We build 2U rack servers around one LGA4926 processor that gives off 300 W without a break. We need a passive heat sink for it: no fan of its own, cooled only by the air that the chassis fans drive through a baffle. Memory sockets stand close on both sides and the baffle closes the space above, so the room is fixed.

A technician fits the sink from above with a cross-head driver. It comes off again whenever the processor is changed, some tens of times in its life. Nothing may drop into the server, and the technician's feel for torque must not decide how hard the processor is pressed. The server also travels by truck with the sink in place.

This is a mid-priced part. Cost counts, but an overheating processor costs more. We will buy about 5,000 a year. Processes and suppliers are open.

| Need | Target or limit |
|---|---|
| Heat, continuous | 300 W |
| Processor lid temperature | 90 °C at most, with air entering at 35 °C |
| Air | 3 m/s at the sink's face, from one end to the other; 100 Pa loss at most |
| Room, centred on the processor | 82 mm across the air, 118 mm along it, 62 mm from lid to baffle |
| Processor lid | 60 mm across the air x 68 mm along it |
| Socket posts | four, M4 female, 72 mm across x 106 mm along; 4.3 mm countersink; tops 3.9 mm below the lid's top |
| Mass | 850 g at most |
| Shock, lifting the sink off the lid | 40 g without losing contact |
| Driver | shank up to 8 mm, straight from above |
| Hand push on the driver, sink off the socket | 150 N without damage |
| Loose pieces when fitting or removing | none |

---

**What 300 W asks of this space**

The lid may be 55 K hotter than the incoming air. A face about 79 x 55 mm at 3 m/s passes 13.2 l/s, and 300 W warms that by 300 / (1.2 x 13.2) = 19 K. The remaining 36 K must cover everything between lid and air, so I fill the room: a footprint of 80 x 116 mm and 61 mm from contact face to roof. With 0.1 mm of thermal compound that leaves 0.9 mm under the baffle, and little air can slip past.

Gap width comes from the pressure limit. With 0.4 mm fins at 1.8 mm pitch, air runs at 3 x 1.8 / 1.4 = 3.86 m/s in 1.4 mm gaps. Laminar friction over 116 mm is 12 x 1.9e-5 x 3.86 x 0.116 / 0.0014² = 52 Pa. Gaps of 1.0 mm would give more area but cost about 111 Pa, over the limit before entry losses. So I take 44 fins at 1.8 mm, with about 0.49 m² of surface. At some 77 W/m²K that needs 300 / (77 x 0.49) = 8 K, if the whole fin is equally warm.

**Getting heat to the top of the fins**

It won't be equally warm by itself. A 0.4 mm aluminium fin 55.5 mm high, heated only at its foot, works at about 43% (tanh(mL)/mL, with mL = 2.3), and the 8 K becomes 19 K. A plain finned block therefore wastes its upper half. Thicker fins would take the air's space. Copper fins would help, but their 105 cm³ would weigh 940 g, more than the whole allowance.

Heat pipes solve it. Five 6 mm copper pipes with a sintered wick and water carry 60 W each if they take all the heat. Each is a U on its side, with its lower leg in the base and its upper leg through the fins. Three upper legs run 45 mm above the base and two at 29 mm, while the soldered fin feet supply the bottom. Fewer 8 mm pipes are the alternative. At the same bend ratio of two diameters their radius grows from 12 to 16 mm, and the bends would spoil about three more fins on each side.

The lower legs crowd over the processor, at 0, ±8.5 and ±23 mm along the air. The outer four lean outward by 14 mm, so that the upper legs stand at 0, ±22.5 and ±37 mm and serve the fins' full length.

Fins must be slotted where the pipes bend. If all five bent on one side, the fins there would touch no upper leg at all. I put three bends on the left and two on the right, so every fin is held by at least two pipes. Bend and flattening transition end 18.3 mm from the centre. Twelve slotted fins a side end at 18.0 mm, which leaves the middle 20 whole.

**The base**

The base is copper, 4.5 mm thick, with a 66 x 72 mm pad 1 mm proud beneath. The mass limit has room for copper here, where heat must spread sideways. The pipe legs are pressed to 7.3 x 3.3 mm, which keeps the tube's perimeter of 18.8 mm. They lie just below flush in grooves 7.5 mm wide and 3.5 mm deep, with 0.1 mm for solder all round. The pad leaves 2 mm of copper under the grooves; without it there would be 1 mm, as there still is at the groove ends beyond the pad.

**Pressing the processor by length, not torque**

At the mass limit, 40 g pulls with 0.85 x 40 x 9.81 = 334 N. Plain M4 screws could hold that, but at only 0.6 Nm each pulls with 0.6 / (0.2 x 0.004) = 750 N, or 3,000 N on the processor, and it changes with the technician's hand.

So each screw has a shoulder that lands on its post after 3 mm, and a spring under its head presses the base. The spring has 1.3 mm music wire, 8 mm outside diameter, 3.75 active turns and 13.5 mm free length. Its rate is 81,500 x 1.3⁴ / (8 x 6.7³ x 3.75) = 25.8 N/mm. It stands 12.5 mm long when loose and 9.5 mm when tight, so it gives 4 x 25.8 = 103 N, and the four give 413 N. Stress is then about 1,040 MPa with the curvature factor, which preset wire carries statically.

An E-clip under the base keeps each screw captive, and the 26 N left in the loose spring stops rattle. The 4.8 mm shoulder passes the base's 4.9 mm hole but not the post's 4.3 mm countersink. A thread relief lets it land flat.

Someone will lean on a loose screw. The 5.2 mm barrel that guides the spring enters a counterbore 3.5 mm deep and lands on its floor after 4 mm, 1 mm before the coils close. Of a 150 N push, the spring then takes 129 N and the floor 21 N.

The outer six fins on each side are 94 mm long instead of 116 mm. That leaves a recess at each corner, with 2 mm between fin ends and the 8 mm screw head, and the same for the driver.

**Making 5,000 a year**

That is 220,000 fins, which pays for a progressive die. It pierces nickel-plateable 1050 aluminium strip, draws the collars, folds the flanges and zips each fin to the last. Flanges and collars reach the next fin and set the pitch, and the top flanges close the roof. Skived fins would save the folding, but they stand on the base already, and collared holes for the pipes could not be drawn in them. The price of my layout is five fin outlines.

The base is milled from copper plate on both sides; a forging would need its own die and still need machining. Base and fins are nickel plated, which lets the aluminium take solder. Pipes, screws, clips and the phase-change film are bought. Springs are coiled, ground, plated, baked and preset.

**Order of assembly**

The tall pipes slide into the middle stack from the left, and the two right stacks go onto them. The short pipes enter from the right, and the two left stacks follow. Slots open at the foot let the stacks pass the bends. A narrow pocket above each pipe hole takes solder paste. This block is lowered onto the pasted base and everything is reflowed at once with tin-bismuth, whose low melting point spares the water-filled pipes. The pad is then fly-cut, which removes any warp from the oven. Springs, screws, clips and film come last.

**Check against the brief**

- Heat and lid temperature: to be tested. Air takes 19 K, the film 300 x 0.0001 / (8 x 0.0028) = 1.3 K and the fins at least 8 K. Some 27 K remains for pipes, solder, spreading and uneven fins. The pipe maker must confirm 60 W a pipe.
- Air loss: to be tested. Friction is 52 Pa; entry and pipes add to it.
- Room: met, 80 x 116 mm of 82 x 118 mm, and 61.1 mm of 62 mm above the lid.
- Lid: met. The pad covers it with 3 mm to spare on each side and 2 mm at each end; the film covers only its middle 50 x 56 mm, which the 1.3 K above allows for.
- Posts: met, M4 screws on 72 x 106 mm. The post tops lie 3.9 + 1.1 = 5 mm under the base, where the shoulders land after 2 + 3 mm.
- Mass: met, about 740 g of 850 g.
- Shock: met by calculation, 56 g against 40 g. If heights scatter by 0.7 mm the wrong way, 341 N remains, or 46 g. As 40 g needs 290 N, the springs' load tolerance and settling may then take 50 N in all, which their drawing must secure. Truck vibration isn't in this sum; a shake test must show that the screws stay tight.
- Driver: met, an 8 mm shank stands 2 mm clear of the nearest fin.
- Hand push: met by calculation; the barrel stops before the coils close, and presetting has already pressed the springs solid.
- Loose pieces: met, the screws stay in the base.
- Cost: not costed; the die, pipes and plating need quotes for 5,000 a year.

Some weak spots remain. The socket's permitted load isn't given, and 413 N must be checked against it. Overtightening to 1.4 Nm pulls with 1,750 N and puts about 490 MPa on the narrow ring under the shoulder; the socket's maker must say whether the posts bear that. The springs suit tens of refits, not continuous cycling. The film serves once: at each refit it must be wiped off and a new one stuck to the pad, outside the server, so spare films must be supplied. No two of the five pipes are bent to the same order. The collar rim round each solder pocket will draw lower than its nominal 1.4 mm; the die maker must work out by how much. The outermost left fin needs a small milling cut after the die.

design.py (build123d, millimetres) builds the pieces and their assembly, and ends with product, the parts list, where each made piece names the folder of its shop programs. Its other words: bodies: what moves as one, the first standing still; joins: how the copies of a body hold; joints: a tree, each at 0 in the pose drawn; stops: copies that meet at the end of a range; springs: their two ends; order: each copy with the way it comes from, and how far; show: about six seconds of the product at work; stands: false if it is held, hung or bolted down; mounted: what a wall, door or bench holds; prop: only held or worked on; hosted: borne by the machine named in part_of; part_of: the larger machine; yearly: how many are made in a year; spec: the ratings, loads, sizes and flows of such a product; tools: tool points with their payload.

FILE: design.py
"""Passive 2U server heat sink for LGA4926: copper base, five heat pipes, 44 zipper fins, four sprung screws."""
from math import atan2, degrees, hypot, pi

from build123d import *


# Base. Heights count from its top face; the air runs along y.
BASE_W, BASE_L, BASE_T, BASE_R = 80, 116, 4.5, 0.5
SCREW_PITCH_X, SCREW_PITCH_Y = 72, 106  # LGA4926 socket posts
SCREW_HOLE, BORE_D, BORE_DEPTH = 4.9, 5.5, 3.5  # the counterbore's floor stops the screw's barrel
PAD_W, PAD_L, PAD_H, PAD_R = 66, 72, 1, 3  # raised contact pad
GROOVE_L, GROOVE_W, GROOVE_DEPTH, GROOVE_R = 72, 7.5, 3.5, 1.5  # seats of the flattened pipe legs

# Heat pipes, bought bent; each is (y in the base, y in the fins, height in the fins)
PIPE_D, RISER_X, PIPE_END_X, PIPE_END_R = 6, 36.3, BASE_W / 2, 0.6
BEND_R = 12  # 2 d, the catalogue minimum of a sintered 6 mm pipe
TALL_PIPES = [(-23, -37, 45), (0, 0, 45), (23, 37, 45)]  # bends on the left
SHORT_PIPES = [(-8.5, -22.5, 29), (8.5, 22.5, 29)]  # bends on the right
PIPES = TALL_PIPES + SHORT_PIPES
SOLDER_GAP = 0.1  # all round a pipe, in collars and grooves
LEG_AXIS = PIPE_D / 2 - GROOVE_DEPTH + SOLDER_GAP  # where a bend runs into its groove
LEG_END, TAPER_L, TIP_W, TIP_H = 28, 6, 3, 2  # flattened leg and its pinched tip

# Fins
FIN_T, FIN_PITCH, FIN_H, FIN_R = 0.4, 1.8, 55.5, 3
LONG_FIN, SHORT_FIN = BASE_L, 94
SIDE_COUNT, MIDDLE_COUNT = 6, 20  # six long fins at each side are slotted for the bends too
STACK_W = (4 * SIDE_COUNT + MIDDLE_COUNT) * FIN_PITCH
OUTER_FACE = (SIDE_COUNT - 1) * FIN_PITCH + FIN_T  # of the left short fins
SLOT_W, COLLAR_D = 7, PIPE_D + 2 * SOLDER_GAP
POCKET_W, POCKET_H = 2.3, 5.8  # solder pocket, from the pipe's axis up
LOCK_ROWS = (-36, 0, 36)  # zipper locks: a tab with a window, between two slits
TAB_W, WINDOW_W, SLIT_W, SLIT_DEPTH = 4, 0.9, 0.5, 2 * FIN_T
SLITS = [row + side * (TAB_W + SLIT_W) / 2 for row in LOCK_ROWS for side in (-1, 1)]
SEAM_W, SEAM_DEPTH = 0.3, 0.08  # the seam that each flange leaves where it butts on the next fin's fold

# Screws, springs and clips
HEAD_D, HEAD_H, HEAD_R = 8, 3.5, 0.6
CROSS_L, CROSS_W, CROSS_DEPTH = 4.4, 0.9, 2.4  # cross recess no. 2, its depth
BARREL_D, BARREL_L = 5.2, 12  # guides the spring and ends inside its last coil
SHANK_D, SHOULDER_DROP = 4.5, 2  # the shank's shoulder lies this far under the base
SHOULDER_D = 4.8  # h9, below the clip; it passes the base's hole and bears outside the post's countersink
THREAD_D, THREAD_L, THREAD_PITCH = 4, 3.5, 0.7  # M4, into the socket's posts; undone, its tip sits in the post's countersink
NECK_D, NECK_L = 3, 0.5  # thread relief: the shoulder lands flat, and is tightened to 0.6 Nm
CLIP_BORE, CLIP_D, CLIP_T, CLIP_MOUTH, CLIP_GROOVE = 3.5, 8, 0.6, 3, 0.7  # GB/T 896 3.5; its rim is flush with the base's side
SPRING_D, SPRING_WIRE, SPRING_COILS, SPRING_L = 8, 1.3, 3.75, 12.5
SPRING_FREE = 13.5  # 103 N at the stroke: the four hold the sink on the lid to 56 g
STROKE = 3  # until the shoulder lands on the socket's post; the barrel is then 1 off its stop, so the sink floats
TRAVEL = SPRING_L + BORE_DEPTH - BARREL_L  # to the barrel's stop
SHOULDER_L = SPRING_L + BASE_T + SHOULDER_DROP

# What it sits on
WATTS = 300
AIR_SPEED = 3  # m/s, ducted onto the fins
FILM_W, FILM_L, FILM_T = 50, 56, 0.1  # thermal pad; the springs press it with 0.15 MPa
CPU_W, CPU_L, CPU_BOARD, CPU_H, LID_W, LID_L = 67, 77, 2, 4.9, 60, 68  # LGA4926 package

DECK = CPU_H + FILM_T + PAD_H + BASE_T  # top of the base over the floor
SCREWS = [(i * SCREW_PITCH_X / 2, j * SCREW_PITCH_Y / 2) for i in (-1, 1) for j in (-1, 1)]
ON_FOOT = (Align.CENTER, Align.MIN)


def make_base():
    with BuildPart() as base:
        with BuildSketch():
            RectangleRounded(BASE_W, BASE_L, BASE_R)
        extrude(amount=-BASE_T)
        with BuildSketch(Plane.XY.offset(-BASE_T)):
            RectangleRounded(PAD_W, PAD_L, PAD_R)
        extrude(amount=-PAD_H)
        with BuildSketch():
            with Locations([(0, foot) for foot, _, _ in PIPES]):
                SlotOverall(GROOVE_L, GROOVE_W)
        extrude(amount=-GROOVE_DEPTH, mode=Mode.SUBTRACT)
        fillet(base.edges().filter_by_position(Axis.Z, -GROOVE_DEPTH, -GROOVE_DEPTH), GROOVE_R)
        with Locations(SCREWS):
            CounterBoreHole(SCREW_HOLE / 2, BORE_D / 2, BORE_DEPTH)
    return base.part


def pipe_opening(d, wall=0):
    """A round opening with the solder pocket above it; with a wall, the outside of its collar."""
    with BuildSketch() as opening:
        Circle(d / 2 + wall)
        SlotCenterPoint((0, POCKET_H / 2), (0, POCKET_H - POCKET_W / 2), POCKET_W + 2 * wall)
    return opening.sketch


def fin_blank(length, slotted):
    """A fin's outline, with slots for the bends of the slotted pipes."""
    with BuildSketch() as blank:
        Rectangle(length, FIN_H, align=ON_FOOT)
        fillet(blank.vertices().group_by(Axis.Y)[-1], FIN_R)
        for foot, y, z in slotted:
            with Locations(Location((y, z), -degrees(atan2(y - foot, z - LEG_AXIS)))):
                Rectangle(SLOT_W, FIN_H, align=(Align.CENTER, Align.MAX), mode=Mode.SUBTRACT)
            with Locations((y, z)):
                add(pipe_opening(SLOT_W), mode=Mode.SUBTRACT)
    return blank.face()


def fin_flanges(blank):
    """(from, to) of each foot flange and of each roof flange."""
    edges = blank.edges().filter_by(Axis.X).group_by(Axis.Y)
    feet = sorted(sorted(v.X for v in edge.vertices()) for edge in edges[0])
    windows = [row + side * WINDOW_W / 2 for row in LOCK_ROWS for side in (-1, 1)]
    ends = sorted([v.X for v in edges[-1].vertices()] + windows)
    return feet, list(zip(ends[::2], ends[1::2]))


def fin_collars(slotted):
    return [pipe[1:] for pipe in PIPES if pipe not in slotted]


def zipped_fins(length, count, slotted=()):
    """Zipper fins in x, y, stacked along z. Flanges and collars reach the next fin."""
    # the zipper die locks each fin to the next; only the locks' slits and windows are drawn
    blank = fin_blank(length, slotted)
    feet, roof = fin_flanges(blank)
    with BuildPart() as stack:
        with BuildSketch():
            for runs, y in ((feet, 0), (roof, FIN_H - FIN_T)):
                for start, end in runs:
                    with Locations((start, y)):
                        Rectangle(end - start, FIN_T, align=Align.MIN)
            with Locations(fin_collars(slotted)):
                add(pipe_opening(COLLAR_D, FIN_T))  # the zipper die can't leave a collar a C, so it runs round the pocket too
        extrude(amount=count * FIN_PITCH)
        plate = extrude(blank, FIN_T, dir=(0, 0, 1), mode=Mode.PRIVATE)
        with Locations([(0, 0, i * FIN_PITCH) for i in range(count)]):
            add(plate)
        with BuildSketch():
            with Locations(fin_collars(slotted)):
                add(pipe_opening(COLLAR_D))
            with Locations([(x, FIN_H) for x in SLITS]):
                Rectangle(SLIT_W, 2 * SLIT_DEPTH)
        extrude(amount=count * FIN_PITCH, mode=Mode.SUBTRACT)
        with Locations([(0, FIN_H, (i + 1) * FIN_PITCH - SEAM_W / 2) for i in range(count)]):
            Box(length, 2 * SEAM_DEPTH, SEAM_W, mode=Mode.SUBTRACT)
    return stack.part


def make_right_short_fins():
    return zipped_fins(SHORT_FIN, SIDE_COUNT, SHORT_PIPES)


def make_right_long_fins():
    return zipped_fins(LONG_FIN, SIDE_COUNT, SHORT_PIPES)


def make_middle_fins():
    return zipped_fins(LONG_FIN, MIDDLE_COUNT)


def make_left_long_fins():
    return zipped_fins(LONG_FIN, SIDE_COUNT, TALL_PIPES)


def make_left_short_fins():
    """The roof ends flush with the outer fin; only its feet and two C-shaped collars stand out."""
    with BuildPart() as stack:
        add(zipped_fins(SHORT_FIN, SIDE_COUNT, TALL_PIPES))
        with BuildSketch(Plane.XY.offset(OUTER_FACE)):
            with Locations((0, FIN_T)):
                Rectangle(SHORT_FIN, FIN_H, align=ON_FOOT)
            with Locations(fin_collars(TALL_PIPES)):
                Circle(COLLAR_D / 2 + FIN_T, mode=Mode.SUBTRACT)
        extrude(amount=FIN_PITCH, mode=Mode.SUBTRACT)
    return stack.part


def make_heat_pipe(foot, y, z):
    """A U on its side, open toward +x. The lower leg is pressed flat, to lie in its groove under the fins."""
    lean = Plane((0, foot, LEG_AXIS), x_dir=(1, 0, 0), z_dir=(0, LEG_AXIS - z, y - foot))
    span, bend_end = hypot(y - foot, z - LEG_AXIS), BEND_R - RISER_X
    with BuildPart() as pipe:
        with BuildLine(lean):
            RadiusArc((bend_end, 0), (-RISER_X, BEND_R), BEND_R)
            FilletPolyline((-RISER_X, BEND_R), (-RISER_X, span), (PIPE_END_X, span), radius=BEND_R)
        with BuildSketch(Plane((PIPE_END_X, y, z), x_dir=lean.z_dir, z_dir=(1, 0, 0))):
            Circle(PIPE_D / 2)
        sweep()
        fillet(pipe.faces().sort_by(Axis.X)[-1].edges(), PIPE_END_R)
        with BuildSketch(Plane.YZ.offset(bend_end)):
            with Locations((foot, LEG_AXIS)):
                Circle(PIPE_D / 2)
        for x in (bend_end + TAPER_L, LEG_END):
            with BuildSketch(Plane.YZ.offset(x)):
                with Locations((foot, -GROOVE_DEPTH / 2)):
                    RectangleRounded(GROOVE_W - 2 * SOLDER_GAP, GROOVE_DEPTH - 2 * SOLDER_GAP, GROOVE_R - SOLDER_GAP)
        with BuildSketch(Plane.YZ.offset(LEG_END + TAPER_L)):
            with Locations((foot, -GROOVE_DEPTH / 2)):
                RectangleRounded(TIP_W, TIP_H, PIPE_END_R)
        loft(ruled=True)
    return pipe.part


def make_shoulder_screw():
    """Captive shoulder screw; z = 0 is the underside of its head."""
    with BuildPart() as screw:
        with BuildSketch(Plane.XZ):
            Rectangle(HEAD_D / 2, HEAD_H, align=Align.MIN)
            for d, length in ((BARREL_D, BARREL_L), (SHANK_D, SHOULDER_L), (THREAD_D, SHOULDER_L + THREAD_L)):
                Rectangle(d / 2, length, align=(Align.MIN, Align.MAX))
            with Locations((0, -SHOULDER_L)):
                Rectangle(SHOULDER_D / 2, SHOULDER_DROP - CLIP_T, align=Align.MIN)
            with Locations((CLIP_BORE / 2, -SPRING_L - BASE_T - CLIP_T)):
                Rectangle(SHANK_D, CLIP_GROOVE, align=Align.MIN, mode=Mode.SUBTRACT)
            with Locations((NECK_D / 2, -SHOULDER_L - NECK_L)):
                Rectangle(SHANK_D, NECK_L, align=Align.MIN, mode=Mode.SUBTRACT)
        revolve(axis=Axis.Z)
        rims = screw.edges().filter_by(GeomType.CIRCLE).sort_by(Axis.Z)
        fillet(rims[-1], HEAD_R)
        chamfer(rims[0], THREAD_PITCH / 2)
        with BuildPart(mode=Mode.SUBTRACT):
            with BuildSketch(Plane.XY.offset(HEAD_H)):
                with PolarLocations(0, 2, angular_range=180):
                    Rectangle(2 * CROSS_L, CROSS_W)
            extrude(amount=-CROSS_DEPTH)
            with Locations((0, 0, HEAD_H - CROSS_DEPTH / 2)):
                Cone(CROSS_W, CROSS_L / 2, CROSS_DEPTH, mode=Mode.INTERSECT)
    return screw.part


def make_spring():
    with BuildPart() as spring:
        with BuildSketch():
            Circle(SPRING_D / 2)
            Circle(SPRING_D / 2 - SPRING_WIRE, mode=Mode.SUBTRACT)
        extrude(amount=SPRING_L)
    return spring.part


def make_clip():
    # E-clip, open toward +x; its three lobes are drawn as one bore
    with BuildPart() as clip:
        with BuildSketch():
            Circle(CLIP_D / 2)
            Circle(CLIP_BORE / 2, mode=Mode.SUBTRACT)
            Rectangle(CLIP_D, CLIP_MOUTH, align=(Align.MIN, Align.CENTER), mode=Mode.SUBTRACT)
        extrude(amount=CLIP_T)
    return clip.part


def make_thermal_pad():
    with BuildPart() as film:
        with BuildSketch():
            Rectangle(FILM_W, FILM_L)
        extrude(amount=FILM_T)
    return film.part


def make_processor():
    with BuildPart() as processor:
        with BuildSketch():
            Rectangle(CPU_W, CPU_L)
        extrude(amount=CPU_BOARD)
        with BuildSketch():
            RectangleRounded(LID_W, LID_L, PAD_R)
        extrude(amount=CPU_H)
    return processor.part


def pipe_name(foot, y, z):
    """What is ordered from the pipe maker: no two of the five are bent alike."""
    span, lean = hypot(y - foot, z - LEG_AXIS), degrees(atan2(y - foot, z - LEG_AXIS))
    length = 2 * (RISER_X - 2 * BEND_R) + LEG_END + TAPER_L + PIPE_END_X + span + pi * BEND_R
    return f"heat pipe {PIPE_D} x {length:.1f}, sintered wick, U of span {span:.1f} at {lean:.0f} deg to its flat"


def fin_place(before):
    """Where a stack stands that has so many fins to its right; the flanges point left."""
    return Plane((STACK_W / 2 - before * FIN_PITCH, 0, DECK), x_dir=(0, -1, 0), z_dir=(-1, 0, 0)).location


if __name__ == "__main__":
    screw, spring, clip = make_shoulder_screw(), make_spring(), make_clip()
    deck, turned = Location((0, 0, DECK)), Location((0, 0, DECK), 180)
    assembly = Compound(children=[
        deck * make_base(),  # Base-1
        fin_place(0) * make_right_short_fins(),  # Right short fins-1
        fin_place(SIDE_COUNT) * make_right_long_fins(),  # Right long fins-1
        fin_place(2 * SIDE_COUNT) * make_middle_fins(),  # Middle fins-1
        fin_place(2 * SIDE_COUNT + MIDDLE_COUNT) * make_left_long_fins(),  # Left long fins-1
        fin_place(3 * SIDE_COUNT + MIDDLE_COUNT) * make_left_short_fins(),  # Left short fins-1
        deck * make_heat_pipe(*TALL_PIPES[0]),  # Front tall heat pipe-1
        deck * make_heat_pipe(*TALL_PIPES[1]),  # Middle heat pipe-1
        deck * make_heat_pipe(*TALL_PIPES[2]),  # Rear tall heat pipe-1
        turned * make_heat_pipe(*SHORT_PIPES[1]),  # Front short heat pipe-1
        turned * make_heat_pipe(*SHORT_PIPES[0]),  # Rear short heat pipe-1
        *[Location((x, y, DECK)) * spring for x, y in SCREWS],  # Spring
        *[Location((x, y, DECK + SPRING_L)) * screw for x, y in SCREWS],  # Shoulder screw
        *[Location((x, y, DECK - BASE_T - CLIP_T)) * clip for x, y in SCREWS],  # Clip
        Location((0, 0, CPU_H)) * make_thermal_pad(),  # Thermal pad-1
        Location((0, 0, 0)) * make_processor(),  # Processor-1
    ])

STACKS = ["Right short fins", "Right long fins", "Middle fins", "Left long fins", "Left short fins"]
TALL = ["Front tall heat pipe", "Middle heat pipe", "Rear tall heat pipe"]
SHORT = ["Front short heat pipe", "Rear short heat pipe"]
CORNERS = list(enumerate(SCREWS, 1))
AIR_FLOW = AIR_SPEED * STACK_W * FIN_H / 1000  # l/s

product = {
    "name": "Passive 2U server CPU heat sink, LGA4926, 300 W",
    "yearly": 5000,
    "part_of": "2U server",
    "stands": False,
    "mounted": ["Processor-1"],  # the server's socket holds the processor and the four posts; it is left out
    "pieces": {
        "Base": {"folder": "base", "material": "copper", "finish": "nickel"},
        **{name: {"folder": name.lower().replace(" ", "_"), "material": "aluminium 1050-H14", "finish": "nickel"} for name in STACKS},
        **{name: {"bought": pipe_name(*pipe), "material": "copper", "finish": "nickel", "grams": 20} for name, pipe in zip(TALL, TALL_PIPES)},
        **{name: {"bought": pipe_name(*pipe), "material": "copper", "finish": "nickel", "grams": 19} for name, pipe in zip(SHORT, SHORT_PIPES[::-1])},
        "Spring": {"folder": "spring", "material": "spring steel", "finish": "nickel"},
        "Shoulder screw": {"bought": f"captive shoulder screw M4, shoulder {SHOULDER_D}, shank {SHANK_D} x {SHOULDER_L:g}, barrel {BARREL_D} x {BARREL_L}, class 8.8, cross recess",
                           "material": "steel", "finish": "nickel", "grams": 5, "hosted": True,
                           "threads": [{"male": True, "d": THREAD_D, "pitch": THREAD_PITCH, "from": [0, 0, -SHOULDER_L - NECK_L], "to": [0, 0, -SHOULDER_L - THREAD_L]}]},
        "Clip": {"bought": "E-clip GB/T 896 3.5", "material": "spring steel", "finish": "nickel", "grams": 0.2},
        "Thermal pad": {"bought": f"phase-change thermal pad {FILM_W} x {FILM_L} x {FILM_T}, 8 W/mK", "material": "silicone", "finish": "grey plastic", "grams": 1},
        "Processor": {"bought": f"LGA4926 processor {WATTS} W", "material": "copper", "finish": "nickel", "grams": 120, "prop": True},
    },
    "bodies": {"sink": ["Base-1"], **{f"screw {n}": [f"Shoulder screw-{n}", f"Clip-{n}"] for n, _ in CORNERS}},
    "joins": [
        # tin-bismuth paste, all reflowed at once in an oven
        *[[f"{name}-1", "Base-1", "solder"] for name in STACKS + TALL + SHORT],
        *[[f"{pipe}-1", f"{stack}-1", "solder"] for pipe in TALL for stack in STACKS[:3]],
        *[[f"{pipe}-1", f"{stack}-1", "solder"] for pipe in SHORT for stack in STACKS[2:]],
        *[[f"Clip-{n}", f"Shoulder screw-{n}", "snap"] for n, _ in CORNERS],
        ["Thermal pad-1", "Base-1", "glue"],  # it sticks by its own tack
        ["Thermal pad-1", "Processor-1", "rests"],  # with the screws tight, the springs press it on with 410 N
    ],
    "joints": [{"name": f"tighten {n}", "type": "slide", "on": "sink", "moves": f"screw {n}", "at": [x, y, DECK], "axis": [0, 0, -1], "range": [0, TRAVEL]} for n, (x, y) in CORNERS],
    "stops": [
        *[{"joint": f"tighten {n}", "at": 0, "between": [f"Clip-{n}", "Base-1"]} for n, _ in CORNERS],
        # off the socket, the barrel lands in its counterbore 1 before the coils close
        *[{"joint": f"tighten {n}", "at": TRAVEL, "between": [f"Shoulder screw-{n}", "Base-1"]} for n, _ in CORNERS],
    ],
    "springs": [{"copy": f"Spring-{n}", "from": ["sink", [x, y, DECK]], "to": [f"screw {n}", [x, y, DECK + SPRING_L]]} for n, (x, y) in CORNERS],
    "order": [
        {"put": ["Processor-1"]},
        {"group": "cooler", "steps": [
            {"put": ["Base-1"]},
            {"group": "fin block", "steps": [  # the pipes line the stacks up
                {"put": ["Middle fins-1"]},
                {"put": [f"{name}-1" for name in TALL], "from": [-1, 0, 0], "travel": 85},
                *[{"put": [f"Right {size} fins-1"], "from": [1, 0, 0], "travel": 25} for size in ("long", "short")],
                {"put": [f"{name}-1" for name in SHORT], "from": [1, 0, 0], "travel": 85},
                *[{"put": [f"Left {size} fins-1"], "from": [-1, 0, 0], "travel": 25} for size in ("long", "short")],
            ]},
            {"put": ["@fin block"], "from": [0, 0, 1], "travel": 20},
            {"put": [f"Spring-{n}" for n, _ in CORNERS], "from": [0, 0, 1], "travel": 60},
            {"put": [f"Shoulder screw-{n}" for n, _ in CORNERS], "from": [0, 0, 1], "travel": 70},
            {"put": [f"Clip-{n}" for n, _ in CORNERS], "from": [-1, 0, 0], "travel": 12},
            {"put": ["Thermal pad-1"], "from": [0, 0, -1], "travel": 10},
        ]},
        {"put": ["@cooler"], "from": [0, 0, 1], "travel": 20},
    ],
    "show": [
        *[{"move": {f"tighten {n}": down}, "seconds": 0.5} for down in (STROKE / 2, STROKE) for n in (1, 4, 2, 3)],
        {"move": {f"tighten {n}": 0 for n, _ in CORNERS}, "seconds": 2},
    ],
    "spec": {
        "size": [BASE_L, BASE_W, DECK + FIN_H],
        "grams": 740,
        "watts": WATTS,
        "mates": [["Base-1", f"holes {SCREW_PITCH_Y} x {SCREW_PITCH_X}"], ["Shoulder screw-1", "M4"]],  # LGA4926 socket
        # it is gripped across both outer stacks, just under the roof
        "swap": {"pull": [0, 0, 1], "grip": "Right short fins-1", "tools": True, "undo": [f"Shoulder screw-{n}" for n, _ in CORNERS]},
        "loads": [{"joint": "tighten 1", "newtons": 150}],  # a hand that leans on the driver
        "air": {"in": [0, -1, 0], "watts": WATTS, "rise": round(WATTS / (1.2 * AIR_FLOW)), "m_s": AIR_SPEED},
    },
}
